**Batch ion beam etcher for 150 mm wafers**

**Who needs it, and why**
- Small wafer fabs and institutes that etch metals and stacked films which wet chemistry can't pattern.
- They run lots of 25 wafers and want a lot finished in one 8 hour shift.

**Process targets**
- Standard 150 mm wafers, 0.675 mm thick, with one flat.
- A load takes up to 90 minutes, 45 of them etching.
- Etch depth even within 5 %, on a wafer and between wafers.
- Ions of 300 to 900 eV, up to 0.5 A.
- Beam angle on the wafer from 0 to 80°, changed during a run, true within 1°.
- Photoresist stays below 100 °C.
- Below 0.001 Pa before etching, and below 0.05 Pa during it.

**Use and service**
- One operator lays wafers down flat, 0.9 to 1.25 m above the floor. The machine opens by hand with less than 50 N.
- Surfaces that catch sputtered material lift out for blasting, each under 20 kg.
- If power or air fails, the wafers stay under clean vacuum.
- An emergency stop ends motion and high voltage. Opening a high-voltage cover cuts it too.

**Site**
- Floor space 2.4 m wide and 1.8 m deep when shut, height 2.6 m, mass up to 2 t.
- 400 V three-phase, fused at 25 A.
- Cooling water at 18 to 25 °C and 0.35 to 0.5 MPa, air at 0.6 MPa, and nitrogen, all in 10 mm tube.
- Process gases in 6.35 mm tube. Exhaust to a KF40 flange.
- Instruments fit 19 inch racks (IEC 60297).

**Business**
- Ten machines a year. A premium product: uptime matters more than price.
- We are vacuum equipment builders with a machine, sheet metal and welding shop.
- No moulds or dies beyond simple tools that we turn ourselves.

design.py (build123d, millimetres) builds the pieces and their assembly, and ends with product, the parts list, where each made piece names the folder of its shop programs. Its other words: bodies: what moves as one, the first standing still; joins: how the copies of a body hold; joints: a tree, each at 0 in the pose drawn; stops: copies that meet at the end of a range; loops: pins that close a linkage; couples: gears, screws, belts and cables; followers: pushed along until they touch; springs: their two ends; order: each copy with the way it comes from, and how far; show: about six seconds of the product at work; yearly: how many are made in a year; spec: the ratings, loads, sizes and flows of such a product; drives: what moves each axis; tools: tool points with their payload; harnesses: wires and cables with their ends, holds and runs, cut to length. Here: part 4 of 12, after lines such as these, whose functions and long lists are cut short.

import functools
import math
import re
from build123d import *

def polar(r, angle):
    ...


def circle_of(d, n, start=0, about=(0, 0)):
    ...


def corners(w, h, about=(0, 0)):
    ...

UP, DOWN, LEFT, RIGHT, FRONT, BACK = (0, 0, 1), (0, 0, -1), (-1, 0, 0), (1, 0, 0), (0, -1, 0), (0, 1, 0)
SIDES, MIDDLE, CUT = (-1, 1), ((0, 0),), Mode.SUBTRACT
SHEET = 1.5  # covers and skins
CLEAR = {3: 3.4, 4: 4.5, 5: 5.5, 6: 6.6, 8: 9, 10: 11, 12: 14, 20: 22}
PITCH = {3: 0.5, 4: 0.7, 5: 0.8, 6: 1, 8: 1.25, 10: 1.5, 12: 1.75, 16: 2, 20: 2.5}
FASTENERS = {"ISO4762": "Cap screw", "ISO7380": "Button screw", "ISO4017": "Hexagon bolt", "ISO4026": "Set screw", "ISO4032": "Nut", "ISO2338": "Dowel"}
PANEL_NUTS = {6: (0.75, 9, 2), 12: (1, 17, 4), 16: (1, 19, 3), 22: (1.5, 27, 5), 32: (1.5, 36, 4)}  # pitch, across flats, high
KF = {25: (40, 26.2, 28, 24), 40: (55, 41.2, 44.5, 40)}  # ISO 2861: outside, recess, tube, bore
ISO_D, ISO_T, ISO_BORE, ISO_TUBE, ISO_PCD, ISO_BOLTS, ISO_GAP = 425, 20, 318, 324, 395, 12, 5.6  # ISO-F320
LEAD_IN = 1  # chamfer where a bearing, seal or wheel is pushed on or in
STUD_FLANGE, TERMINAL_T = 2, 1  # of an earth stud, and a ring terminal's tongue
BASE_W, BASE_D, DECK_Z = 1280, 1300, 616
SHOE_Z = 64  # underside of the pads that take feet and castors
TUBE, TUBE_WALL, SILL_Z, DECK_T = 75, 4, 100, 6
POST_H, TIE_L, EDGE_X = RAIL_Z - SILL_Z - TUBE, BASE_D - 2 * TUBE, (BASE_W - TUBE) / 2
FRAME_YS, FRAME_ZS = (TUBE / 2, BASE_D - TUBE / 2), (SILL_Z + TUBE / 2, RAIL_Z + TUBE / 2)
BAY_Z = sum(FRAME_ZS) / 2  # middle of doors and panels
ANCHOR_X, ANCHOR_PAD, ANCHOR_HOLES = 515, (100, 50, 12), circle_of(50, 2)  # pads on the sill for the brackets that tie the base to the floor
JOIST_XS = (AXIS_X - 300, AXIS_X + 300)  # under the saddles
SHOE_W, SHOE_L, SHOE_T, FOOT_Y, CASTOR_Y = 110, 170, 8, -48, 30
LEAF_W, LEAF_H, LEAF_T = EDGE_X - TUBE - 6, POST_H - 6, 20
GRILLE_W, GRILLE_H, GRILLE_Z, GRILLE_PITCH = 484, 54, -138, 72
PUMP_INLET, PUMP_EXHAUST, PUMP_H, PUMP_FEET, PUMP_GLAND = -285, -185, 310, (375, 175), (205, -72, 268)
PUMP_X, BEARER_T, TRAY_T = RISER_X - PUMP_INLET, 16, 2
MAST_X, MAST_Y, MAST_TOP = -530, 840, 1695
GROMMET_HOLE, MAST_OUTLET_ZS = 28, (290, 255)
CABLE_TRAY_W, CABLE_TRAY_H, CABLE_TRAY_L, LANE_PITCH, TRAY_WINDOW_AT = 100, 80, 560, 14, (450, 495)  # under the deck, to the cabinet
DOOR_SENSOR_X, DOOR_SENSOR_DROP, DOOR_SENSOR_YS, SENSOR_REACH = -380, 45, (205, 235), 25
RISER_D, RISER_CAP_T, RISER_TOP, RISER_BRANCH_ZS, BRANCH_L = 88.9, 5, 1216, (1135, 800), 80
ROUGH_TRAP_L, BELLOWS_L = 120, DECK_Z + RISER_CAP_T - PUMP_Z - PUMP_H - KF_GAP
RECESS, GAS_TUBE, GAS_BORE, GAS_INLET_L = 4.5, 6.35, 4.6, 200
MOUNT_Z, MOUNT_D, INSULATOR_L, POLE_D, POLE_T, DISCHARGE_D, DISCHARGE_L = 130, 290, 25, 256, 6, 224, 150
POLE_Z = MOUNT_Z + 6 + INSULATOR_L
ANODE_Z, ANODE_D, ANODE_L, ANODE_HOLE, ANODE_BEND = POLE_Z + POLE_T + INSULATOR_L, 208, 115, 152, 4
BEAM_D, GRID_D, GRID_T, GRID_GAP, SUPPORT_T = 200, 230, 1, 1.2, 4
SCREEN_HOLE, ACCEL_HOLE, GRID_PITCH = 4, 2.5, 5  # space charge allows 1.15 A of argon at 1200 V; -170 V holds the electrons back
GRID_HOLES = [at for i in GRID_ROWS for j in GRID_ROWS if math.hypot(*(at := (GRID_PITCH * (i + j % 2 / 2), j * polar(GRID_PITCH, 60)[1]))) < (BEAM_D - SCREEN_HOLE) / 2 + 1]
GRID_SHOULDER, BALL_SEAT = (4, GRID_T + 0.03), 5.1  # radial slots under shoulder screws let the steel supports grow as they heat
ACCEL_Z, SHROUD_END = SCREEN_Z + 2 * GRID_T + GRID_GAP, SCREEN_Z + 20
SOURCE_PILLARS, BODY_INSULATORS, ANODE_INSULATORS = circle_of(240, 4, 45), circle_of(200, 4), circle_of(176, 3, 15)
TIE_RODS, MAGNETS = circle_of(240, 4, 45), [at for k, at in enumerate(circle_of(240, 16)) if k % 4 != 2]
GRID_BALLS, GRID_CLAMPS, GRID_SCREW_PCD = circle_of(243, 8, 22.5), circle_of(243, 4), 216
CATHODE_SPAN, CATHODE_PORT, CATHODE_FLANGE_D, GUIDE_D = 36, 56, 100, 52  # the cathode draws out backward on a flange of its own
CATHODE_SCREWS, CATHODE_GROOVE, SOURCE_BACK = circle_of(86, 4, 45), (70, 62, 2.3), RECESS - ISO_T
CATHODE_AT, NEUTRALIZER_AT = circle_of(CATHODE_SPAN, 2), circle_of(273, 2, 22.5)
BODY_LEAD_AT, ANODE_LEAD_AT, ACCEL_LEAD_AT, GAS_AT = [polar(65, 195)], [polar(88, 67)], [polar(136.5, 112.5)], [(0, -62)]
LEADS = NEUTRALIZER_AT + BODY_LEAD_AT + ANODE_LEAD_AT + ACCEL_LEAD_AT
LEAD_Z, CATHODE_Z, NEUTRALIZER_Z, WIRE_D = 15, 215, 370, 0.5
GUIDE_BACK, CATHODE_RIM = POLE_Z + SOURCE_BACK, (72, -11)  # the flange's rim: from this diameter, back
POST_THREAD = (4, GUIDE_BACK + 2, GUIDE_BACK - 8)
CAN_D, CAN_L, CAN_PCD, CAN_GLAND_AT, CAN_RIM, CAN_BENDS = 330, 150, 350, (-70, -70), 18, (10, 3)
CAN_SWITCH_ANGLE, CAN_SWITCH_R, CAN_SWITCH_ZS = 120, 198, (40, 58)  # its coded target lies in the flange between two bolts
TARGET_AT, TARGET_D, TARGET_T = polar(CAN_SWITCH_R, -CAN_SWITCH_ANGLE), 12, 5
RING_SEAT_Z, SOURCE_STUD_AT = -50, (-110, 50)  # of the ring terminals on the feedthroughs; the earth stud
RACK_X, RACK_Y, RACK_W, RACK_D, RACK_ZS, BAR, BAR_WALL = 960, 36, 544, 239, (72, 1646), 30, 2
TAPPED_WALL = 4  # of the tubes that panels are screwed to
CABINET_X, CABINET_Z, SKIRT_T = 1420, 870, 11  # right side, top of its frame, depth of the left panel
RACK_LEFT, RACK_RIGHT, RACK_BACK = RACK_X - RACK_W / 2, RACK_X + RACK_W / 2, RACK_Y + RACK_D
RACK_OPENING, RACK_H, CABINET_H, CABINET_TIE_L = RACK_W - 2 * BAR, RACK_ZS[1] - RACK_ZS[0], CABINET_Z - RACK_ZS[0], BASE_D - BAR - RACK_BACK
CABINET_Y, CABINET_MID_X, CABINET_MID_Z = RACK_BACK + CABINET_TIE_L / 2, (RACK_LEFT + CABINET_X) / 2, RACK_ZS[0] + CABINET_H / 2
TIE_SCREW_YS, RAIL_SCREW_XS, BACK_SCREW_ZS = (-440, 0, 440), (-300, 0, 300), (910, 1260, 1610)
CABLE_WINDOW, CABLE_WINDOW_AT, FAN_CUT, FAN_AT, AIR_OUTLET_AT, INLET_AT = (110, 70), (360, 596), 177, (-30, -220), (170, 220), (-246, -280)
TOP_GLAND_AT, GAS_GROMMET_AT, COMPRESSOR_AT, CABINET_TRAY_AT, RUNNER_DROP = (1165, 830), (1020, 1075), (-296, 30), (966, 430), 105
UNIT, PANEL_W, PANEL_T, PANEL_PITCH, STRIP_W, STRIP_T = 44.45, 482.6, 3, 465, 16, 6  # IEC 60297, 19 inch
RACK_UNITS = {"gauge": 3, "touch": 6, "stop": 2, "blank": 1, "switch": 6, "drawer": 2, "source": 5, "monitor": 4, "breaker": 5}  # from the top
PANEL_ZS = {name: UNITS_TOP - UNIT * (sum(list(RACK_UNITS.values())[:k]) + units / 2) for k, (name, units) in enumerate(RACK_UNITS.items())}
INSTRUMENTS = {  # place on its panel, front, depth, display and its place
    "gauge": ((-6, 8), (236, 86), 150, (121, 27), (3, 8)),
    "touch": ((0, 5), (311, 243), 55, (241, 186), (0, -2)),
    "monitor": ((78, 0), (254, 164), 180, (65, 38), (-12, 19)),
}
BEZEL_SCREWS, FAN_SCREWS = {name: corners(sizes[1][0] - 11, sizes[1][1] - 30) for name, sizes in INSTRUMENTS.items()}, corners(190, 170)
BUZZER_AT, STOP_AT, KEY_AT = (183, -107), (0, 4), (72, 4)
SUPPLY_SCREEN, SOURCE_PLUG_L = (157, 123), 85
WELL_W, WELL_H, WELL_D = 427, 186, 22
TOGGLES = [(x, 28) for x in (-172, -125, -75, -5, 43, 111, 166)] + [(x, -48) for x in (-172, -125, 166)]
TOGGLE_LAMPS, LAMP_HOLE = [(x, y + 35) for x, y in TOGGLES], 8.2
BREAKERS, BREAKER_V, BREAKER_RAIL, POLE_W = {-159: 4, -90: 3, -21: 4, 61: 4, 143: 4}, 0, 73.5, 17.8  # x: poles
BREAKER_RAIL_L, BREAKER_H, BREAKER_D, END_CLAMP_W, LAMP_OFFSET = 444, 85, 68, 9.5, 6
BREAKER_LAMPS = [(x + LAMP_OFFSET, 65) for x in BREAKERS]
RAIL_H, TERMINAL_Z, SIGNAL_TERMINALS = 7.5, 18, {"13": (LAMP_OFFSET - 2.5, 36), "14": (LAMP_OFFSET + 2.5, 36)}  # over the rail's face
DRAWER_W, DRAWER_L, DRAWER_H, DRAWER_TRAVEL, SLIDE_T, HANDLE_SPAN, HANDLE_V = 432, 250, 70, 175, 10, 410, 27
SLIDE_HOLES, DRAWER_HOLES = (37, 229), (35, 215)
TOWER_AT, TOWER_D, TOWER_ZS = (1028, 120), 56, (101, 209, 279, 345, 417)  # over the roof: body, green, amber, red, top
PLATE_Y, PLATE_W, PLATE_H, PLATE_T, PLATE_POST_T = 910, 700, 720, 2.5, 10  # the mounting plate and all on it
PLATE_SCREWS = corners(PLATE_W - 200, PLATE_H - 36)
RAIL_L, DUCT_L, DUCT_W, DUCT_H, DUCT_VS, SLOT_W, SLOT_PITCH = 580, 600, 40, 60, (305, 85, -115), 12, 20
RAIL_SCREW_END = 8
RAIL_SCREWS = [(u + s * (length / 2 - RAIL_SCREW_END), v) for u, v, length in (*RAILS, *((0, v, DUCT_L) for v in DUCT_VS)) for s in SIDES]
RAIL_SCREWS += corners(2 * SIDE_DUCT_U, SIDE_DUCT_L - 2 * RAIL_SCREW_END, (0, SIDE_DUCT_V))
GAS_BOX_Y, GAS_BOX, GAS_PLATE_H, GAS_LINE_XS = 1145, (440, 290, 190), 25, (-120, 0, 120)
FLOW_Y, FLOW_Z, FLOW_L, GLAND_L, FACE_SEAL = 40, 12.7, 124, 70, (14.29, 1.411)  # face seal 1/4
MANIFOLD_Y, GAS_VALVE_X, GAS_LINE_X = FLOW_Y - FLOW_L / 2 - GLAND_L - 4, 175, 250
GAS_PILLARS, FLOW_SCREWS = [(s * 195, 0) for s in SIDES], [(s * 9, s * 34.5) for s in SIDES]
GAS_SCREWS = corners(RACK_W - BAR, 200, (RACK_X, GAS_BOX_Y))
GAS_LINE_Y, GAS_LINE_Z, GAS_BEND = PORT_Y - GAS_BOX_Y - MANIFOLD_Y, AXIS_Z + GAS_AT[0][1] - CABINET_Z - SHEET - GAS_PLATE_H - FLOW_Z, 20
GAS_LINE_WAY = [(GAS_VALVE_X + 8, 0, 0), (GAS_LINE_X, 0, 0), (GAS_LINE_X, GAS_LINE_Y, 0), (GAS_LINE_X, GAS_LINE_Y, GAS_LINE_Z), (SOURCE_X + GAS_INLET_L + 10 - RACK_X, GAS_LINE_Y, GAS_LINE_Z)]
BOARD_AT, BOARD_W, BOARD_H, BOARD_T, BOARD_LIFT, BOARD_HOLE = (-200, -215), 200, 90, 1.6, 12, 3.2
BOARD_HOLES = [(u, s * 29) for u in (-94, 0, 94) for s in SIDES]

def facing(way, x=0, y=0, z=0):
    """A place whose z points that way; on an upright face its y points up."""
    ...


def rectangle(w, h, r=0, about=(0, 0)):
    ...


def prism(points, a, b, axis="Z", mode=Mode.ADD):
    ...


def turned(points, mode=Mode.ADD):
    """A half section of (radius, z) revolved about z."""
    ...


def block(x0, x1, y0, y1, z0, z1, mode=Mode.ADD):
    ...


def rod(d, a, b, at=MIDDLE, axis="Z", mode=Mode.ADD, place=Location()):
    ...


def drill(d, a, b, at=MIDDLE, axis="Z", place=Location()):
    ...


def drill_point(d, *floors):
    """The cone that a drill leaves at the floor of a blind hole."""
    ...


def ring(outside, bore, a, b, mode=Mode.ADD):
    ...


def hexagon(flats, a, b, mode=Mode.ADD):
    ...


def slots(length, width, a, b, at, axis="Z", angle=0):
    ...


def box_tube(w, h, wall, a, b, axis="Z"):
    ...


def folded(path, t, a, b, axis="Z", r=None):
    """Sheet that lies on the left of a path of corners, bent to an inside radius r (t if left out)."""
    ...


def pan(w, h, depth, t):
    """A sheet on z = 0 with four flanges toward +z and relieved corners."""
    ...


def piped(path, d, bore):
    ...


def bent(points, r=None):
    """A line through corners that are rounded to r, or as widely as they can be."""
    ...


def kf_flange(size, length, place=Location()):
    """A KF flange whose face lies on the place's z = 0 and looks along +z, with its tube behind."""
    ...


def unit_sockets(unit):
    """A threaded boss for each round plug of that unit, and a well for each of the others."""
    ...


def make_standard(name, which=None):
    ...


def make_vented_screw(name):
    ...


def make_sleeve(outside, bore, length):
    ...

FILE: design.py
def make_roughing_trap():
    with BuildPart() as part:
        bore, r = KF[40][3] / 2, RISER_D / 2
        turned([(bore, 20), (r, 20, 6), (r, ROUGH_TRAP_L - 20, 6), (bore, ROUGH_TRAP_L - 20)])
        kf_flange(40, 20, facing(DOWN))
        kf_flange(40, 20, Pos(0, 0, ROUGH_TRAP_L))
    return part.part


# ---- Ion source
def make_source_flange():
    with BuildPart() as part:  # ISO-F320
        back = SOURCE_BACK
        ring(ISO_D, CATHODE_PORT, back, RECESS)
        drill(ISO_BORE, 0, RECESS)
        drill(12, back, RECESS, circle_of(ISO_PCD, ISO_BOLTS, 15))
        drill(19, back, 0, LEADS)
        drill(6.4, back, 0, GAS_AT)
        drill(8, -11, 0, SOURCE_PILLARS)
        drill(5, back, back + 14, circle_of(CAN_PCD, 4))
        drill(6, back, back + 11, CATHODE_SCREWS)
        drill(TARGET_D + 0.1, back, back + TARGET_T, [TARGET_AT])
        drill(10, ISO_D / 2 - 20, ISO_D / 2, [(0, RECESS - ISO_T / 2)], "Y")  # for a lifting eye
    return part.part


def make_cathode_flange():
    with BuildPart() as part:
        rod(CATHODE_FLANGE_D, CATHODE_RIM[1], 0)
        rod(CATHODE_RIM[0], SOURCE_BACK, 0)
        ring(*CATHODE_GROOVE[:2], -CATHODE_GROOVE[2], 0, CUT)
        drill(19, SOURCE_BACK, 0, CATHODE_AT)
        drill(CLEAR[6], SOURCE_BACK, 0, CATHODE_SCREWS)
    return part.part


def make_cathode_guide():
    with BuildPart() as part:  # it shuts the rear pole's middle and carries the posts
        rod(GUIDE_D - 0.1, SOURCE_BACK, POLE_T)
        chamfer(part.edges().sort_by(Axis.Z)[-1], LEAD_IN)
        drill(4.2, SOURCE_BACK, POLE_T, CATHODE_AT)
        drill(10, SOURCE_BACK + POLE_T, POLE_T, CATHODE_AT)  # sputtered metal can't bridge these wells
    return part.part


def make_post_sleeve():
    with BuildPart() as part:  # its ends stand in source plate and sputter cover
        ring(11.9, 8.1, MOUNT_Z - 4, SHROUD_END + SHEET + 2)
        ring(14, 8.1, MOUNT_Z + 6, SHROUD_END - 0.1)
    return part.part


def make_power_feedthrough():
    with BuildPart() as part:
        turned([(0, RING_SEAT_Z), (7, RING_SEAT_Z), (7, SOURCE_BACK), (9.5, SOURCE_BACK), (9.5, 0), (6, 0), (6, LEAD_Z), (0, LEAD_Z)])
        rod(4, RING_SEAT_Z - 12, LEAD_Z + 8)
        hexagon(7, RING_SEAT_Z - TERMINAL_T - 3.2, RING_SEAT_Z - TERMINAL_T)  # its nut
    return part.part


def lead(end):
    with BuildPart() as part:
        rod(8, LEAD_Z, end)
        drill(4, LEAD_Z, LEAD_Z + 12)
        drill(4, end - 15, end)
    return part.part


def make_cathode_post():
    with BuildPart() as part:  # its stud clamps the guide on the lead
        rod(8, GUIDE_BACK + POLE_T, CATHODE_Z)
        rod(POST_THREAD[0], POST_THREAD[2], GUIDE_BACK + POLE_T)
        drill(4, CATHODE_Z - 15, CATHODE_Z)
    return part.part


def make_neutralizer_post():
    return lead(NEUTRALIZER_Z)


def make_body_lead():
    return lead(POLE_Z)


def make_anode_lead():
    return lead(ANODE_Z)


def make_accelerator_lead():
    return lead(ACCEL_Z)


def make_filament(span, rise):
    with BuildPart() as part:  # with an eye at each end
        ends = [(s * span / 2, 0) for s in SIDES]
        rod(6, 0, WIRE_D, ends)
        drill(4.2, 0, WIRE_D, ends)
        x, z = span / 2 - 2.6, WIRE_D / 2
        piped(bent([(-x, 0, z), (6 - x, 0, z), (12 - x, 0, rise), (x - 12, 0, rise), (x - 6, 0, z), (x, 0, z)], 3), WIRE_D - 0.1, 0)
    return part.part


def make_gas_inlet():
    with BuildPart() as part:  # weld end 6.35
        ring(GAS_TUBE, GAS_BORE, -GAS_INLET_L, 45)
    return part.part


def make_gas_union():
    with BuildPart() as part:
        rod(11, -20, 20)
        hexagon(12.7, -3, 3)
        for s in SIDES:
            hexagon(14.3, s * 8, s * 20)
            drill(GAS_TUBE, s * 5, s * 20)
        drill(GAS_BORE, -5, 5)
    return part.part


def make_gas_isolator():
    with BuildPart() as part:
        rod(20, 45, 95)
        hexagon(14, 30, 110)
        drill(GAS_TUBE, 30, 110)
    return part.part


def make_gas_distributor():
    with BuildPart() as part:
        face = POLE_Z + POLE_T
        turned([(2, 95), (3.175, 95), (3.175, 112), (5.95, 112), (5.95, face), (12, face), (12, face + 10), (0, face + 10), (0, face + 7), (2, face + 7)])
        drill(3.5, -12, 12, [(0, face + 4)], "X")
    return part.part


def make_source_plate():
    with BuildPart() as part:
        ring(MOUNT_D, 150, 0, 6)
        drill(CLEAR[8], 0, 6, SOURCE_PILLARS)
        drill(5, 0, 6, BODY_INSULATORS)
        drill(12, 0, 6, NEUTRALIZER_AT + ACCEL_LEAD_AT + ANODE_LEAD_AT)
        for angle in (0, 90, 180, 270):
            drill(3, MOUNT_D / 2 - 9, MOUNT_D / 2, [(0, 3)], "X", Rot(0, 0, angle))
        drill(8, 0, 6, circle_of(MOUNT_D - 22, 4))  # these vent the holes in the rim
    return part.part


def make_ceramic_bush(bore, shank, length, head, high):
    with BuildPart() as part:
        turned([(bore / 2, -length), (shank / 2, -length), (shank / 2, 0), (head / 2, 0), (head / 2, high), (bore / 2, high)])
    return part.part


def make_post_insulator():
    with BuildPart() as part:
        rod(18, 0, INSULATOR_L)
        rod(5, -6, 0)
        drill(5, INSULATOR_L - 9, INSULATOR_L)
    return part.part


def make_rear_pole():
    with BuildPart() as part:
        ring(POLE_D, GUIDE_D, 0, POLE_T)
        drill(12.2, POLE_T - 2, POLE_T, MAGNETS + BODY_INSULATORS)
        ring(DISCHARGE_D + 0.4, DISCHARGE_D - 6, POLE_T - 1, POLE_T, CUT)
        drill(5, 0, POLE_T, TIE_RODS + ANODE_INSULATORS)
        drill(CLEAR[5], 0, POLE_T, BODY_INSULATORS)
        drill(CLEAR[4], 0, POLE_T, BODY_LEAD_AT)
        drill(12, 0, POLE_T, ANODE_LEAD_AT + GAS_AT)
    return part.part


def make_front_pole():
    with BuildPart() as part:
        ring(POLE_D, BEAM_D + 6, 0, POLE_T)
        drill(12.2, 0, 2, MAGNETS)
        ring(DISCHARGE_D + 0.4, DISCHARGE_D - 6, 0, 1, CUT)
        drill(CLEAR[5], 0, POLE_T, TIE_RODS)
    return part.part


def make_discharge_wall():
    return make_sleeve(DISCHARGE_D, DISCHARGE_D - 2 * SHEET, DISCHARGE_L + 2)


def make_source_magnet():
    with BuildPart() as part:
        rod(12, 0, DISCHARGE_L + 4)
    return part.part


def make_anode():
    with BuildPart() as part:
        r = ANODE_D / 2
        turned([(ANODE_HOLE / 2, 0), (r, 0, ANODE_BEND + SHEET), (r, ANODE_L), (r - SHEET, ANODE_L), (r - SHEET, SHEET, ANODE_BEND), (ANODE_HOLE / 2, SHEET)])
        drill(CLEAR[5], 0, SHEET, ANODE_INSULATORS)
        drill(CLEAR[4], 0, SHEET, ANODE_LEAD_AT)
    return part.part


def grid_support(hand):
    with BuildPart() as part:
        ring(POLE_D, BEAM_D + 4, 0, SUPPORT_T)
        drill(BALL_SEAT, 0, SUPPORT_T, GRID_BALLS)
        drill(3, 0, SUPPORT_T, circle_of(GRID_SCREW_PCD, 4, 12 * hand))
        drill(9, 0, SUPPORT_T, circle_of(GRID_SCREW_PCD, 4, -12 * hand))  # clear of the other grid's screws
    return part.part


def make_screen_support():
    with BuildPart() as part:
        add(grid_support(1))
        drill(CLEAR[5], 0, SUPPORT_T, TIE_RODS)
        drill(4, 0, SUPPORT_T, GRID_CLAMPS)
    return part.part


def make_accelerator_support():
    with BuildPart() as part:
        add(grid_support(-1))
        rod(16, 0, SUPPORT_T, [polar(133, 112.5)])  # tab for its lead
        drill(CLEAR[4], 0, SUPPORT_T, ACCEL_LEAD_AT)
        drill(13, 0, SUPPORT_T, TIE_RODS)
        drill(7, 0, SUPPORT_T, GRID_CLAMPS)
    return part.part


def grid(hole):
    with BuildPart() as part:
        holes = [(hole, at) for at in GRID_HOLES] + [(9, at) for at in circle_of(GRID_SCREW_PCD, 4, -12)]
        with BuildSketch(mode=Mode.PRIVATE) as radial_slots:
            with PolarLocations(GRID_SCREW_PCD / 2, 4, 12):
                SlotOverall(GRID_SHOULDER[0] + 1.5, GRID_SHOULDER[0] + 0.05)
        extrude(Face(Wire.make_circle(GRID_D / 2), [*radial_slots.wires(), *(Wire.make_circle(d / 2, Plane(at)) for d, at in holes)]), GRID_T, dir=UP)
    return part.part


def make_screen_grid():
    return grid(SCREEN_HOLE)


def make_accelerator_grid():
    return grid(ACCEL_HOLE)


def make_grid_screw():
    with BuildPart() as part:
        d, high = GRID_SHOULDER
        rod(3, -3, 0)
        rod(d, 0, high)
        rod(6, high, high + 1.6)
        hexagon(2, high + 0.4, high + 1.6, CUT)
    return part.part


def make_ball_insulator():
    with BuildPart() as part:
        Sphere(3)
    return part.part


def make_shroud():
    with BuildPart() as part:
        ring(MOUNT_D + 3.2, MOUNT_D + 0.2, MOUNT_Z - 5, SHROUD_END)
        drill(CLEAR[3], -MOUNT_D, MOUNT_D, [(0, MOUNT_Z + 3)], "X")
        drill(CLEAR[3], -MOUNT_D, MOUNT_D, [(0, MOUNT_Z + 3)], "Y")
    return part.part


def make_sputter_cover():
    with BuildPart() as part:
        ring(MOUNT_D + 3.2, BEAM_D + 10, 0, SHEET)
        drill(12, 0, SHEET, NEUTRALIZER_AT)
    return part.part


def make_terminal_can():
    with BuildPart() as part:
        r, (top, foot) = CAN_D / 2, CAN_BENDS
        turned([(r + CAN_RIM, 0), (r + CAN_RIM, SHEET), (r, SHEET, foot), (r, CAN_L, top + SHEET), (0, CAN_L), (0, CAN_L - SHEET), (r - SHEET, CAN_L - SHEET, top), (r - SHEET, 0, foot + SHEET)])
        drill(CLEAR[5], 0, SHEET, circle_of(CAN_PCD, 4))
        drill(32.5, CAN_L - SHEET, CAN_L, [CAN_GLAND_AT])
        drill(22, CAN_L - SHEET, CAN_L, [(u, -v) for u, v in GAS_AT])
        drill(CLEAR[4], r - 5, r, [(0, z) for z in CAN_SWITCH_ZS], "X", Rot(0, 0, CAN_SWITCH_ANGLE))
    return part.part


def make_can_switch_bracket():
    with BuildPart() as part:  # on the can's wall
        r = CAN_D / 2
        folded([(r, CAN_SWITCH_ZS[1] + 8), (r, SENSOR_REACH), (CAN_SWITCH_R + 14, SENSOR_REACH)], 3, -13, 13, "Y")
        drill(4, r, r + 3, [(0, z) for z in CAN_SWITCH_ZS], "X")
        drill(12.3, SENSOR_REACH, SENSOR_REACH + 3, [(CAN_SWITCH_R, 0)])
    return part.part


# ---- Console and power cabinet
def bar(length, axis, wall=BAR_WALL):
    with BuildPart() as part:
        box_tube(BAR, BAR, wall, -length / 2, length / 2, axis)
    return part.part


def make_stile():
    with BuildPart() as part:
        add(bar(RACK_H, "Z", TAPPED_WALL))
        drill(4, 0, BAR, [(0, z - sum(RACK_ZS) / 2) for z in BACK_SCREW_ZS], "Y")
    return part.part


def make_rack_rail():
    return bar(RACK_OPENING, "X")


def make_rack_tie():
    return bar(RACK_D - 2 * BAR, "Y")


def make_cabinet_post():
    return bar(CABINET_H, "Z")


def make_cabinet_tie():
    with BuildPart() as part:
        add(bar(CABINET_TIE_L, "Y", TAPPED_WALL))
        drill(4, 0, BAR, [(0, y - CABINET_Y) for _, y in GAS_SCREWS[:2]])
        drill(4, 0, BAR, [(y, 0) for y in TIE_SCREW_YS], "X")
    return part.part


def make_cabinet_rear_rail():
    with BuildPart() as part:
        add(bar(CABINET_X - RACK_LEFT - 2 * BAR, "X", TAPPED_WALL))
        drill(4, 0, BAR, [(x, 0) for x in RAIL_SCREW_XS], "Y")
    return part.part


def make_cabinet_front_rail():
    return bar(CABINET_X - BAR - RACK_RIGHT, "X")


def make_plate_post():
    with BuildPart() as part:
        block(-PLATE_POST_T, 0, -BAR / 2, BAR / 2, BAR + SHEET - CABINET_H / 2, CABINET_H / 2 - BAR)
        drill(6, -PLATE_POST_T, 0, [(0, v) for _, v in PLATE_SCREWS[:2]], "X")
    return part.part


def make_foot_plate():
    with BuildPart() as part:
        prism(rectangle(94, 150, 6, (0, 31)), 0, RACK_ZS[0] - SHOE_Z)
        drill(12, 0, RACK_ZS[0] - SHOE_Z, [(0, 0), (0, CASTOR_Y - FOOT_Y)])
    return part.part

def panel_holes(name):
    units = RACK_UNITS[name]
    return corners(PANEL_PITCH, units * UNIT - (12.7 if units < 3 else 76.2)) + (corners(PANEL_PITCH, 76.2) if units == 6 else [])


def make_rack_strip():
    with BuildPart() as part:  # the left one
        block(0, STRIP_W, -STRIP_T / 2, STRIP_T / 2, RACK_ZS[0] + BAR, RACK_ZS[1] - BAR)
        drill(5, -STRIP_T, STRIP_T, [((RACK_OPENING - PANEL_PITCH) / 2, PANEL_ZS[name] + v) for name in RACK_UNITS for u, v in panel_holes(name) if u < 0], "Y")
    return part.part


def make_supply_runner():
    with BuildPart() as part:
        folded([(0, 40), (0, -3), (50, -3)], 3, -215, 215, "Y")
    return part.part


def make_slide_carrier():
    with BuildPart() as part:
        block(-STRIP_W / 2, STRIP_W / 2, PANEL_T + STRIP_T, DRAWER_L + PANEL_T, -15, 15)
        drill(4, -STRIP_W, STRIP_W, [(PANEL_T + y, 0) for y in SLIDE_HOLES], "X")
    return part.part


def end_holes(length):
    return [(s * (length / 2 - RAIL_SCREW_END), 0) for s in SIDES]


def make_breaker_bridge():
    with BuildPart() as part:
        w, back = RACK_OPENING / 2, -BREAKER_RAIL - 3
        folded([(-w, -10), (-w, back), (w, back), (w, -10)], 3, -30, 30, "Y")
        drill(5, back, back + 3, end_holes(BREAKER_RAIL_L))
    return part.part


def make_console_roof():
    with BuildPart() as part:
        block(RACK_LEFT - SHEET, RACK_RIGHT + SHEET, RACK_Y, RACK_BACK, 0, SHEET)
        drill(22.5, 0, SHEET, [TOWER_AT])
    return part.part


def make_console_left_skin():
    with BuildPart() as part:
        block(-SHEET, 0, RACK_Y, RACK_BACK, CABINET_Z + SHEET, RACK_ZS[1])
    return part.part


def make_console_right_skin():
    with BuildPart() as part:
        step = CABINET_Z + SHEET
        prism([(RACK_Y, RACK_ZS[0]), (RACK_BACK - BAR, RACK_ZS[0]), (RACK_BACK - BAR, step), (RACK_BACK, step), (RACK_BACK, RACK_ZS[1]), (RACK_Y, RACK_ZS[1])], 0, SHEET, "X")
    return part.part


def make_console_floor():
    with BuildPart() as part:
        block(RACK_LEFT, RACK_RIGHT, RACK_Y + BAR, RACK_BACK - BAR, 0, SHEET)
    return part.part


def make_console_back():
    with BuildPart() as part:
        block(-RACK_W / 2, RACK_W / 2, CABINET_Z + SHEET + 1, RACK_ZS[1], 0, SHEET)
        drill(CLEAR[4], 0, SHEET, [(s * (RACK_W - BAR) / 2, z) for s in SIDES for z in BACK_SCREW_ZS])
        slots(60, 6, 0, SHEET, [(GRILLE_PITCH * i, 1500 + 18 * j) for i in range(-2, 3) for j in range(4)])
    return part.part


def make_cabinet_floor():
    with BuildPart() as part:
        block(RACK_LEFT, CABINET_X, RACK_BACK, BASE_D - BAR, 0, SHEET)
    return part.part


def make_cabinet_top():
    with BuildPart() as part:
        front, inner = RACK_BACK - BAR, RACK_RIGHT + 0.2
        prism([(RACK_LEFT, RACK_BACK), (inner, RACK_BACK), (inner, front), (CABINET_X, front), (CABINET_X, BASE_D), (RACK_LEFT, BASE_D)], 0, SHEET)
        drill(CLEAR[4], 0, SHEET, GAS_SCREWS)
        drill(32.5, 0, SHEET, [TOP_GLAND_AT])  # for the source's cable
        drill(GROMMET_HOLE, 0, SHEET, [GAS_GROMMET_AT])
    return part.part


def make_cabinet_front():
    with BuildPart() as part:
        block(RACK_RIGHT + SHEET, CABINET_X + SHEET, -SHEET, 0, RACK_ZS[0], CABINET_Z + SHEET)
    return part.part


def make_cabinet_skirt():
    with BuildPart() as part:
        pan(BASE_D - RACK_Y, CABINET_H + SHEET, SKIRT_T, SHEET)
        for y, z in (CABLE_WINDOW_AT, TRAY_WINDOW_AT):
            prism(rectangle(*CABLE_WINDOW, 12, (y - (BASE_D + RACK_Y) / 2, z - CABINET_MID_Z - SHEET / 2)), 0, SHEET, mode=CUT)
    return part.part


def make_cable_membrane():
    with BuildPart() as part:
        w, h = CABLE_WINDOW
        prism(rectangle(w + 10, h + 10, 17), -4, 0)
        prism(rectangle(w, h, 12), 0, 6)
        prism(rectangle(w - 12, h - 12, 6), -2, 6, mode=CUT)
        prism(rectangle(w - 16, 36, 6), -4, 0, mode=CUT)
    return part.part


def make_cabinet_side():
    with BuildPart() as part:
        block(-CABINET_TIE_L / 2 - BAR, CABINET_TIE_L / 2 + BAR, -CABINET_H / 2, CABINET_H / 2 + SHEET, 0, SHEET)
        drill(CLEAR[4], 0, SHEET, [(y, s * (CABINET_H - BAR) / 2) for y in TIE_SCREW_YS for s in SIDES])
    return part.part


def make_cabinet_rear():
    with BuildPart() as part:
        prism(rectangle(CABINET_X - RACK_LEFT, CABINET_H), 0, SHEET)
        drill(CLEAR[4], 0, SHEET, [(x, s * (CABINET_H - BAR) / 2) for x in RAIL_SCREW_XS for s in SIDES])
        prism(rectangle(FAN_CUT + 0.5, FAN_CUT + 0.5, 0, FAN_AT), 0, SHEET, mode=CUT)
        drill(CLEAR[4], 0, SHEET, FAN_SCREWS, place=Pos(*FAN_AT))
        slots(110, 5, 0, SHEET, [(AIR_OUTLET_AT[0] + 60 * s, AIR_OUTLET_AT[1] + 11 * k) for s in SIDES for k in range(-8, 9)])  # the air's way out
        drill(32.5, 0, SHEET, [INLET_AT, COMPRESSOR_AT])
    return part.part


def make_filter_fan(frame, cut_out, housing, depth, screws):
    with BuildPart() as part:
        louvres = (cut_out - 4) // 34
        prism(rectangle(frame, frame, 6), 0, 24)
        prism(rectangle(cut_out, cut_out), -18, 0)
        prism(rectangle(housing, housing, 6), -depth, 0)
        drill(housing - 5, -depth, 12)
        drill(4, 0, 10, screws)
        slots(cut_out - 7, 8, 10, 24, [(0, 17 * k) for k in range(-louvres, louvres + 1)])
    return part.part


def rack_panel(name):
    with BuildPart() as part:  # its face lies on z = 0
        prism(rectangle(PANEL_W, RACK_UNITS[name] * UNIT - 0.8, 1.5), -PANEL_T, 0)
        drill(6, -PANEL_T, 0, panel_holes(name))
        if name in INSTRUMENTS:
            at, (w, h) = INSTRUMENTS[name][:2]
            prism(rectangle(w - 21.5, h - 15.5, 0, at), -PANEL_T, 0, mode=CUT)
            drill(CLEAR[3], -PANEL_T, 0, BEZEL_SCREWS[name], place=Pos(*at))
    return part.part


def make_gauge_panel():
    return rack_panel("gauge")


def make_screen_panel():
    with BuildPart() as part:
        add(rack_panel("touch"))
        drill(16.3, -PANEL_T, 0, [BUZZER_AT])
    return part.part


def make_stop_panel():
    with BuildPart() as part:
        add(rack_panel("stop"))
        drill(22.3, -PANEL_T, 0, [STOP_AT, KEY_AT])
    return part.part


def make_blank_panel():
    return rack_panel("blank")


def make_switch_panel():
    with BuildPart() as part:
        add(rack_panel("switch"))
        prism(rectangle(WELL_W, WELL_H, 2), -PANEL_T, 0, mode=CUT)
    return part.part


def make_switch_well():
    with BuildPart() as part:
        pan(WELL_W + 4, WELL_H + 4, WELL_D + 2 - PANEL_T, 2)
        drill(6.2, 0, 2, TOGGLES)
        drill(LAMP_HOLE, 0, 2, TOGGLE_LAMPS)
    return part.part


def make_drawer_frame():
    with BuildPart() as part:
        add(rack_panel("drawer"))
        prism(rectangle(DRAWER_W + 18, DRAWER_H + 4, 2), -PANEL_T, 0, mode=CUT)
    return part.part


def make_monitor_panel():
    return rack_panel("monitor")


def make_breaker_panel():
    with BuildPart() as part:
        add(rack_panel("breaker"))
        for x, poles in BREAKERS.items():
            prism(rectangle(poles * POLE_W + 1, 47, 0, (x, BREAKER_V)), -PANEL_T, 0, mode=CUT)
        drill(LAMP_HOLE, -PANEL_T, 0, BREAKER_LAMPS)
    return part.part


def make_drawer():
    with BuildPart() as part:
        pan(DRAWER_W, DRAWER_L, DRAWER_H, 2)
        drill(CLEAR[5], -DRAWER_L, 0, [(s * HANDLE_SPAN / 2, DRAWER_H / 2 + HANDLE_V) for s in SIDES], "Y")
        drill(4, -DRAWER_W, DRAWER_W, [(PANEL_T + y - DRAWER_L / 2, DRAWER_H / 2) for y in DRAWER_HOLES], "X")
    return part.part


def make_drawer_front():
    with BuildPart() as part:
        prism(rectangle(DRAWER_W + 21, 2 * UNIT - 3, 2), 0, PANEL_T)
        drill(CLEAR[5], 0, PANEL_T, [(s * HANDLE_SPAN / 2, HANDLE_V) for s in SIDES])
    return part.part


def make_drawer_handle():
    with BuildPart() as part:
        posts = [(s * HANDLE_SPAN / 2, 0) for s in SIDES]
        rod(12, 0, 26, posts)
        rod(16, -HANDLE_SPAN / 2 - 9, HANDLE_SPAN / 2 + 9, [(0, 26)], "X")
        drill(5, 0, 12, posts)
    return part.part


def make_slide_outer_rail():
    with BuildPart() as part:  # its back lies on z = 0, its front end on x = 0
        block(0, DRAWER_L, -13.5, 13.5, 0, SLIDE_T - 1)
        block(0, DRAWER_L, -10, 10, 1, SLIDE_T, CUT)
        block(DRAWER_L - DRAWER_TRAVEL - 12, DRAWER_L - DRAWER_TRAVEL - 8, -10, 10, 1, 6)  # catch
        drill(4.3, 0, 1, [(x, 0) for x in SLIDE_HOLES])
    return part.part


def make_slide_inner_rail():
    with BuildPart() as part:
        block(0, DRAWER_L - 4, -9.95, 9.95, 6.2, SLIDE_T)
        block(0, DRAWER_L - 8, -8, 8, 6.2, SLIDE_T - 1, CUT)
        block(DRAWER_L - 8, DRAWER_L - 4, -8, 8, 4, SLIDE_T)
        drill(4.3, 0, SLIDE_T, [(x, 0) for x in DRAWER_HOLES])
    return part.part


def display_pocket(w, h, at=(0, 0)):
    """The window in a bezel, and behind it the bed of the glass with room round its edge."""
    prism(rectangle(w, h, 0, at), 4, 6, mode=CUT)
    prism(rectangle(w + 7, h + 7, 0, at), 3, 5, mode=CUT)


def make_instrument(name):
    with BuildPart() as part:
        _, (w, h), depth, display, at = INSTRUMENTS[name]
        prism(rectangle(w, h, 5), 0, 6)
        chamfer(part.edges().group_by(Axis.Z)[-1], 1.5)
        prism(rectangle(w - 22, h - 16), -depth, 0)
        drill(3, 0, 4.5, BEZEL_SCREWS[name])
        display_pocket(*display, at)
        for key in {"gauge": [(3 + 19 * k, -26) for k in range(-3, 4)], "monitor": [(u, v) for u in (38, 62) for v in (30, 5, -24)]}.get(name, []):
            prism(rectangle(15, 11, 2, key), 6, 7)
        unit_sockets(name)
    return part.part


def make_display(w, h):
    with BuildPart() as part:
        prism(rectangle(w + 4, h + 4), 3, 5)
    return part.part


def make_source_supply():
    with BuildPart() as part:
        add(rack_panel("source"))
        prism(rectangle(432, 210), -450, -PANEL_T)
        prism(rectangle(205, 173, 5, (0, 5)), 0, 6)
        display_pocket(*SUPPLY_SCREEN)
        rod(22, 0, 10, [(-147, -69)])  # power button
        rod(18, 0, 16, [(195, 0)])  # knob
        slots(150, 5, -450, -448, [(-100, 12 * k) for k in range(-6, 7)])
        unit_sockets("source")
    return part.part


def make_source_plug():
    with BuildPart() as part:
        turned([(24, -7), (29, -7), (29, 18), (25, 18), (25, 55), (15, SOURCE_PLUG_L - 10), (15, SOURCE_PLUG_L), (0, SOURCE_PLUG_L), (0, 0), (24, 0)])
    return part.part


def make_panel_device(d, head, high, depth):
    with BuildPart() as part:  # a lamp, buzzer or lock in a round hole
        turned([(0, -depth), (d / 2, -depth), (d / 2, 0), (head / 2, 0), (head / 2, 0.6 * high), (0.3 * head, high), (0, high)])
    return part.part


def make_stop_guard():
    with BuildPart() as part:
        prism(rectangle(66, 56, 10), 0, 30)
        drill(50, 2, 30)
        drill(22.3, 0, 2)
    return part.part


def make_stop_button():
    with BuildPart() as part:
        turned([(0, -20), (11, -20), (11, 0), (14.75, 0), (14.75, 11), (9, 11), (9, 20), (20, 20), (20, 39, 8), (0, 39)])
    return part.part


def make_contact_block():
    with BuildPart() as part:  # with the ring that screws onto the button
        prism(rectangle(30, 40, 2), 6, 44)
        rod(29, 0, 6)
        drill(22, 0, 18)
        drill(4, 36, 44, [(u, 0) for u in terminal_row("1234", 28).values()])
    return part.part


def make_key_switch():
    with BuildPart() as part:
        add(make_panel_device(22, 30, 9, 18))
        add(make_switch_key(), mode=CUT)
    return part.part


def make_switch_key():
    with BuildPart() as part:
        prism([(-5, 9), (5, 9), (12, 20, 4), (12, 42, 8), (-12, 42, 8), (-12, 20, 4)], -2, 2, "Y")
        prism([(-4, 9), (-4, -12), (4, -12), (4, -7), (2, -5), (4, -3), (4, 1), (2, 3), (4, 5), (4, 9)], -1, 1, "Y")
        drill(5, -2, 2, [(0, 35)], "Y")
    return part.part


def make_toggle_switch():
    with BuildPart() as part:  # z = 0 behind the panel
        block(-4, 4, -6.5, 6.5, -13, 0)
        rod(6, 0, 8)
        rod(3, 0, 12, place=Pos(0, 0, 6) * Rot(6, 0, 0))
    return part.part


def make_thumb_screw():
    with BuildPart() as part:
        turned([(0, -10), (2.5, -10), (2.5, 0), (5, 0), (5, 5), (8, 5), (8, 13, 1.5), (0, 13)])
    return part.part


def make_tower_body():
    with BuildPart() as part:
        r, z = TOWER_D / 2, TOWER_ZS[0]
        turned([(5, -14), (11, -14), (11, 0), (20, 0), (20, 5), (11, 12), (11, z - 14), (r, z + 6, 8), (r, TOWER_ZS[1]), (4, TOWER_ZS[1]), (4, TOWER_ZS[4]), (r - 1, TOWER_ZS[4]),
                (r - 3, TOWER_ZS[4] + 3), (0, TOWER_ZS[4] + 3), (0, z), (5, z)])
    return part.part


def make_tower_lens(k):
    with BuildPart() as part:
        rod(TOWER_D, TOWER_ZS[k], TOWER_ZS[k + 1])
        chamfer(part.edges().filter_by(GeomType.CIRCLE), 1.5)
        drill(8, TOWER_ZS[k], TOWER_ZS[k + 1])
    return part.part


def make_mounting_plate():
    with BuildPart() as part:
        folded([(-PLATE_H / 2, 20), (-PLATE_H / 2, 0), (PLATE_H / 2, 0), (PLATE_H / 2, 20)], PLATE_T, -PLATE_W / 2, PLATE_W / 2, "X")
        drill(CLEAR[6], 0, PLATE_T, PLATE_SCREWS)
        drill(5, 0, PLATE_T, RAIL_SCREWS)
        drill(3, 0, PLATE_T, BOARD_HOLES, place=Pos(*BOARD_AT))
    return part.part


def mirrored(half):
    return half + [(-u, v) for u, v in half[::-1]]


def make_hat_rail(length):
    with BuildPart() as part:  # EN 60715, 35 x 7.5
        prism(mirrored([(13.5, 0), (13.5, RAIL_H - 1), (17.5, RAIL_H - 1), (17.5, RAIL_H), (12.5, RAIL_H), (12.5, 1)]), -length / 2, length / 2, "X")
        drill(CLEAR[5], 0, 1, end_holes(length))
    return part.part


def from_duct_corner(*points):
    return [(DUCT_W / 2 - u, DUCT_H - v) for u, v in points]


DUCT_BEAD = from_duct_corner((2, 7), (1.2, 5), (2.2, 1.2))  # the lid snaps over it


def make_wire_duct(length, gaps=()):
    with BuildPart() as part:  # gaps: where its fingers are broken out for a duct that meets it
        w = DUCT_W / 2
        prism(mirrored([(w, 0), (w, DUCT_H - 10), *DUCT_BEAD, *from_duct_corner((3.5, 1.2), (3.5, 7), (1.5, 10.5)), (w - 1.5, 1)]), -length / 2, length / 2, "X")
        with Locations((0, 0, DUCT_H / 2 + 5)), GridLocations(SLOT_PITCH, 0, 2 * ((length - SLOT_PITCH) // (2 * SLOT_PITCH)) + 1, 1):
            Box(SLOT_W, DUCT_W, DUCT_H - 10, mode=CUT)
        for x in gaps:
            block(x - w, x + w, -w, w, 5, DUCT_H, CUT)
        drill(CLEAR[5], 0, 1, end_holes(length))
    return part.part


def make_duct_lid(length):
    with BuildPart() as part:
        prism(mirrored(from_duct_corner((0, 0), (0, 7)) + DUCT_BEAD), -length / 2, length / 2, "X")
    return part.part


def terminal_row(names, width):
    """Where terminals of these names stand across a device."""
    pitch = min(width / len(names), POLE_W)
    return {name: pitch * (k - (len(names) - 1) / 2) for k, name in enumerate(names)}


def make_rail_device(w, h, depth, *rows):
    with BuildPart() as part:  # z = 0 on the rail's face; rows: the terminals in its top and its foot
        block(-w / 2, w / 2, -h / 2, h / 2, -5.5, 0.65 * depth)
        block(-w / 2, w / 2, -0.265 * h, 0.265 * h, 0, depth)
        block(-w, w, -16, 16, -5.5, 0, CUT)
        block(-w, w, -17.6, 17.6, -1.2, 0, CUT)
        for s, row in zip((1, -1), rows):
            d, places = min(0.7 * w / len(row), 6), terminal_row(row, w).values()
            drill(d, s * (h / 2 - 9), s * h / 2, [(u, TERMINAL_Z) for u in places], "Y")
            drill(d, 0.65 * depth - 4, depth, [(u, s * (h / 2 - 5)) for u in places])  # over its screw
    return part.part


def pole_rows(poles):
    return "1357"[:poles], "2468"[:poles]


def make_breaker(poles):
    with BuildPart() as part:
        w = poles * POLE_W
        add(make_rail_device(w, BREAKER_H, BREAKER_D, *pole_rows(poles)))
        prism([(-6, BREAKER_D), (8, BREAKER_D), (12, BREAKER_D + 11), (6, BREAKER_D + 12)], 4 - w / 2, w / 2 - 4, "X")  # lever
        drill(3, BREAKER_H / 2 - 6, BREAKER_H / 2, SIGNAL_TERMINALS.values(), "Y")
    return part.part


def make_controller(*sizes):
    with BuildPart() as part:
        add(make_rail_device(*sizes))
        unit_sockets("controller")
    return part.part


def make_interlock_board():
    with BuildPart() as part:
        prism(rectangle(BOARD_W, BOARD_H), 0, BOARD_T)
        drill(BOARD_HOLE, 0, BOARD_T, BOARD_HOLES)
    return part.part


def make_gas_plate():
    with BuildPart() as part:
        w, top = GAS_BOX[0] / 2 + 10, GAS_PLATE_H - 2
        folded([(-RACK_W / 2, 0), (-w, 0), (-w, top), (w, top), (w, 0), (RACK_W / 2, 0)], 2, -GAS_BOX[1] / 2, GAS_BOX[1] / 2, "Y")
        drill(CLEAR[4], 0, 2, [(x - RACK_X, y - GAS_BOX_Y) for x, y in GAS_SCREWS])
        drill(CLEAR[4], top, GAS_PLATE_H, [(x + u, FLOW_Y + v) for x in GAS_LINE_XS for u, v in FLOW_SCREWS])
        drill(4, top, GAS_PLATE_H, GAS_PILLARS)
        drill(GROMMET_HOLE, top, GAS_PLATE_H, [GAS_GROMMET_AT], place=Pos(-RACK_X, -GAS_BOX_Y))
    return part.part


def make_gas_cover():
    with BuildPart() as part:
        pan(*GAS_BOX, SHEET)
        slots(2 * FLOW_Z + 10, 10, -GAS_BOX[1], 0, [(x, GAS_BOX[2]) for x in GAS_LINE_XS], "Y", 90)
        slots(2 * FLOW_Z + 10, 10, 0, GAS_BOX[0], [(-MANIFOLD_Y, GAS_BOX[2])], "X", 90)
        drill(CLEAR[4], 0, SHEET, GAS_PILLARS)
    return part.part


def make_flow_controller():
    with BuildPart() as part:  # 124 over its face seal ends
        block(-14.25, 14.25, -41, 41, 0, 26)
        prism(rectangle(28.5, 78, 2), 26, 128)
        rod(FACE_SEAL[0], -57, 57, [(0, FLOW_Z)], "Y")
        rod(12.2, -FLOW_L / 2, FLOW_L / 2, [(0, FLOW_Z)], "Y")
        drill(GAS_BORE, -FLOW_L / 2, FLOW_L / 2, [(0, FLOW_Z)], "Y")
        drill(4, 0, 8, FLOW_SCREWS)
        unit_sockets("gas")
    return part.part


def make_face_seal_gland():
    with BuildPart() as part:
        rod(11.9, 0, 0.7)  # gasket
        rod(12.65, 0.7, 5.5)
        rod(8.9, 5.5, 24)
        rod(GAS_TUBE, 24, GLAND_L)
        drill(GAS_BORE, 0, GLAND_L)
    return part.part


def make_face_seal_nut():
    with BuildPart() as part:
        hexagon(19.05, -12, 8.6)
        drill(FACE_SEAL[0], -12, 5.5)
        drill(9.1, 5.5, 8.6)
    return part.part


def make_gas_manifold():
    with BuildPart() as part:
        gallery, seat, floor, outlet, ports = GAS_TUBE + 0.15, GAS_TUBE + 0.05, GAS_LINE_XS[0] - 4, GAS_VALVE_X - 25, [(x, 0) for x in GAS_LINE_XS]
        block(floor - 8, outlet, -8, 8, -FLOW_Z, 8)
        drill(gallery, floor, outlet, axis="X")
        drill_point(gallery, facing(LEFT, floor))
        drill(GAS_BORE, 0, 8, ports, "Y")
        drill(seat, 4, 8, ports, "Y")
        drill_point(seat, *(facing(FRONT, x, 4) for x in GAS_LINE_XS))
    return part.part


def make_gas_valve():
    with BuildPart() as part:
        prism(rectangle(28, 28, 2), -FLOW_Z, 12)
        rod(27, 12, 62)
        rod(GAS_TUBE, -30, 0, axis="X")
        prism(circle_of(16, 6), 14, 28, "X")  # the outlet's nut
        drill(GAS_BORE, -30, 14, axis="X")
        drill(GAS_TUBE + 0.05, 8, 28, axis="X")
    return part.part


def make_gas_line():
    with BuildPart() as part:  # drawn from the manifold's axis
        piped(bent(GAS_LINE_WAY, GAS_BEND), GAS_TUBE, GAS_BORE)
    return part.part


# ---- The parts list: what each piece is, where its copies lie, what they move with, how they are joined
PIECES, STOCK, PLACES, COPIES, GROUPS, BODIES, JOINS, ORDER = {}, {}, {}, {}, {}, {"frame": []}, [], []
JOINTS, STOPS, COUPLES, LOOPS, FOLLOWERS, SPRINGS, DRIVES, HARNESSES = [], [], [], [], [], [], [], []
VENTED = {}
S235, DC01, SS, SSL, AL, AL_SHEET = "mild steel S235", "steel DC01", "stainless steel 304", "stainless steel 304L", "aluminium 6061-T6", "aluminium 5052-H32"
SS_HARD = "stainless steel 17-4PH"  # bought aged to H1025, and cut as sold
OLIVE, BEIGE, IVORY, GREY, STEEL = "#6f6845 paint", "#bdb79c paint", "#dedbc0 paint", "#bdbcb4 paint", "stainless"


def use(name, piece, places, body="frame"):
    """Copies of a piece, named after their job. body: one for all copies, or one for each."""
    PLACES[name], COPIES[name] = places if isinstance(places, list) else [places], []
    for k, place in enumerate(PLACES[name]):
        STOCK.setdefault(piece, []).append(place)
        copy = f"{piece}-{len(STOCK[piece])}"
        COPIES[name].append(copy)
        COPIES[f"{name}-{k + 1}"] = [copy]
        BODIES.setdefault(body if isinstance(body, str) else body[k], []).append(copy)


def made(name, material, finish, places, body="frame", **more):
    PIECES[name] = {"folder": name.lower().replace(" ", "_"), "material": material, "finish": finish, **more}
    use(name, name, places, body)


def bought(name, what, material, finish, grams, places, body="frame", **more):
    PIECES[name] = {"bought": what, "material": material, "finish": finish, **({"grams": grams} if grams else {}), **more}
    use(name, name, places, body)


def standard(name, what, places, body="frame"):
    grade = {"material": "rubber FKM", "finish": "black rubber"} if "ORING" in what else {} if "BEARING" in what else {"material": SS, "finish": STEEL}
    kind, size = what.split()
    piece = f"{FASTENERS[kind]} {size}" if kind in FASTENERS else name
    PIECES[piece] = {"bought": what, **grade}
    use(name, piece, places, body)


def vented(name, what, places, body="frame"):
    """Screws of that standard for blind holes in the vacuum."""
    kind, size = what.split()
    piece, (d, length) = f"Vented {FASTENERS[kind].lower()} {size}", map(int, size[1:].split("x"))
    PIECES[piece] = {"bought": f"vented silver-plated {FASTENERS[kind].lower()} {size}", "material": SS, "finish": STEEL, "threads": thread(d, 0, -length)}
    VENTED[piece] = what
    use(name, piece, places, body)


def bearing(name, size, places, inner, outer):
    standard(f"{name} inner", f"BEARING {size}", places, inner)
    standard(f"{name} outer", f"BEARING {size}", places, outer)


def thread(d, a, b, male=True, at=MIDDLE, pitch=None):
    return [{"male": male, "d": d, "pitch": pitch or PITCH[d], "from": [u, v, a], "to": [u, v, b]} for u, v in at]


def pillar(name, flats, length, d, stud, places, body="frame", kind="stainless"):
    bought(name, f"{kind} hexagon pillar M{d} x {length:g}, male and female", SS, STEEL, round(0.0068 * flats**2 * length), places, body,
           threads=thread(d, 0, -stud) + thread(d, length, length - min(3.5 * d, length - 3), False))


def fine_thread(d, a, b, male=True):
    return thread(d, a, b, male, pitch=PANEL_NUTS[d][0])


def panel_nut(name, d, places, body="frame"):
    pitch, _, high = PANEL_NUTS[d]
    PIECES[f"Panel nut M{d}"] = {"bought": f"thin brass nut M{d} x {pitch}", "material": "brass", "finish": "nickel", "threads": fine_thread(d, 0, high, False)}
    use(name, f"Panel nut M{d}", places, body)


def earth_nut(name, studs, body="frame"):
    standard(name, "ISO4032 M6", [stud * Pos(0, 0, STUD_FLANGE + TERMINAL_T) for stud in studs], body)


def on(place, points, z=0, over=False):
    """Places at these points of a face; over: turned to look the other way."""
    return [place * Pos(u, v, z) * Rot(180 * over, 0, 0) for u, v in points]


def point(place, x=0, y=0, z=0):
    return [round(v, 3) for v in (place * Pos(x, y, z)).position]


def way_of(place, x=0, y=0, z=1):
    return [round(v, 6) for v in (place * Pos(x, y, z)).position - place.position]


def every(*names):
    """The copies that go by these names; a group's name stands for itself."""
    return [copy for name in names for copy in COPIES.get(name, [name])]


def join(how, name, *others):
    """Each copy of name to all the others."""
    JOINS.extend([a, b, how] for a in every(name) for b in every(*others))


def pair(how, name, other):
    """The copies of name, shared out in turn among those of the other."""
    mine, theirs = every(name), every(other)
    JOINS.extend([a, theirs[k * len(theirs) // len(mine)], how] for k, a in enumerate(mine))


def put(names, way=None, travel=100, **more):
    names = every(*([names] if isinstance(names, str) else names))
    return [{"put": names, **({"from": list(way), "travel": travel} if way else {}), **more}]


def fit(names, travel=None, way=UP, only=None):
    """Steps that bring each copy in along an axis of its own; several names are the parts of one unit."""
    names, lots = [names] if isinstance(names, str) else names, {}
    travel = travel or float(PIECES[COPIES[names[0]][0].rsplit("-", 1)[0]]["bought"].split("x")[-1]) + 2
    for k, place in enumerate(PLACES[names[0]], 1):
        if only is None or k in only:
            lots.setdefault(tuple(way_of(place, *way)), []).extend(COPIES[name][k - 1] for name in names)
    return [{"put": copies, "from": list(along), "travel": travel} for along, copies in lots.items()]


def fit_sideways(name, aside, travel=None):
    """Each copy comes from one side (a move, or 100 away from a place's axis), then along its own axis."""
    steps = []
    for k, place in enumerate(PLACES[name], 1):
        step, side = fit(name, travel, only=[k])[0], aside
        if isinstance(aside, Location):
            x, y, _ = (aside.inverse() * place).position
            side = way_of(aside, *(Vector(x, y).normalized() * 100))
        steps.append({"put": step["put"], "path": [way_of(place, 0, 0, step["travel"]), list(side)]})
    return steps


def rings(name):
    return [f"{name} inner", f"{name} outer"]


def group(name, *steps):
    return [{"group": name, "steps": GROUPS.setdefault(name, sum(steps, []))}]


def then(*steps):
    ORDER.extend(sum(steps, []))


def joint(name, kind, parent, moves, at, axis, span=None, **more):
    JOINTS.append({"name": name, "type": kind, "on": parent, "moves": moves, "at": list(at), "axis": list(axis), **({"range": list(span)} if span else {}), **more})


def stop(name, at, a, b):
    STOPS.append({"joint": name, "at": at, "between": [a, b]})


def placed(name, piece):
    return [place * piece for place in STOCK[name]]


def standards(name):
    if name in VENTED:
        return placed(name, make_vented_screw(VENTED[name]))
    return placed(name, make_standard(PIECES[name]["bought"], name.split()[-1] if name.endswith(("inner", "outer")) else None))


# ---- Base
made("Base rail", S235, OLIVE, [Pos(0, y, z) for z in FRAME_ZS for y in FRAME_YS])
made("Base post", S235, OLIVE, [])
use("Front post", "Base post", [Pos(x, FRAME_YS[0], BAY_Z) for x in (-EDGE_X, 0, EDGE_X)])
use("Rear post", "Base post", [Pos(x, FRAME_YS[1], BAY_Z) for x in (-EDGE_X, 0, EDGE_X)])
made("Side tie", S235, OLIVE, [Pos(-EDGE_X, BASE_D / 2, FRAME_ZS[0]), *(Pos(EDGE_X, BASE_D / 2, z) * Rot(0, 0, 180) for z in FRAME_ZS)])
made("Column tie", S235, OLIVE, Pos(-EDGE_X, BASE_D / 2, FRAME_ZS[1]))
use("Joist", "Side tie", [Pos(x, BASE_D / 2, FRAME_ZS[1]) for x in JOIST_XS])
made("Pump bearer", S235, OLIVE, [Pos(PUMP_X + s * PUMP_FEET[0] / 2, BASE_D / 2, SILL_Z) for s in SIDES])
SHOES = [Pos(x * (BASE_W - SHOE_W) / 2, y, SHOE_Z) * Rot(0, 0, turn) for y, turn in ((SHOE_L / 2 + 2, 0), (BASE_D - SHOE_L / 2 - 2, 180)) for x in (-1, 0, 1)]
made("Shoe", S235, OLIVE, SHOES)
made("Deck", S235, OLIVE, Pos(0, 0, DECK_Z - DECK_T))
made("Anchor pad", S235, OLIVE, [facing(FRONT, s * ANCHOR_X, 0, FRAME_ZS[0]) for s in SIDES])
made("Keeper", S235, OLIVE, [Pos(s * (TUBE / 2 + 10), LEAF_T, BAY_Z) for s in SIDES])
made("Mast", S235, GREY, Pos(MAST_X, MAST_Y, DECK_Z))
made("Mast cap", S235, GREY, Pos(MAST_X, MAST_Y, MAST_TOP - 3))
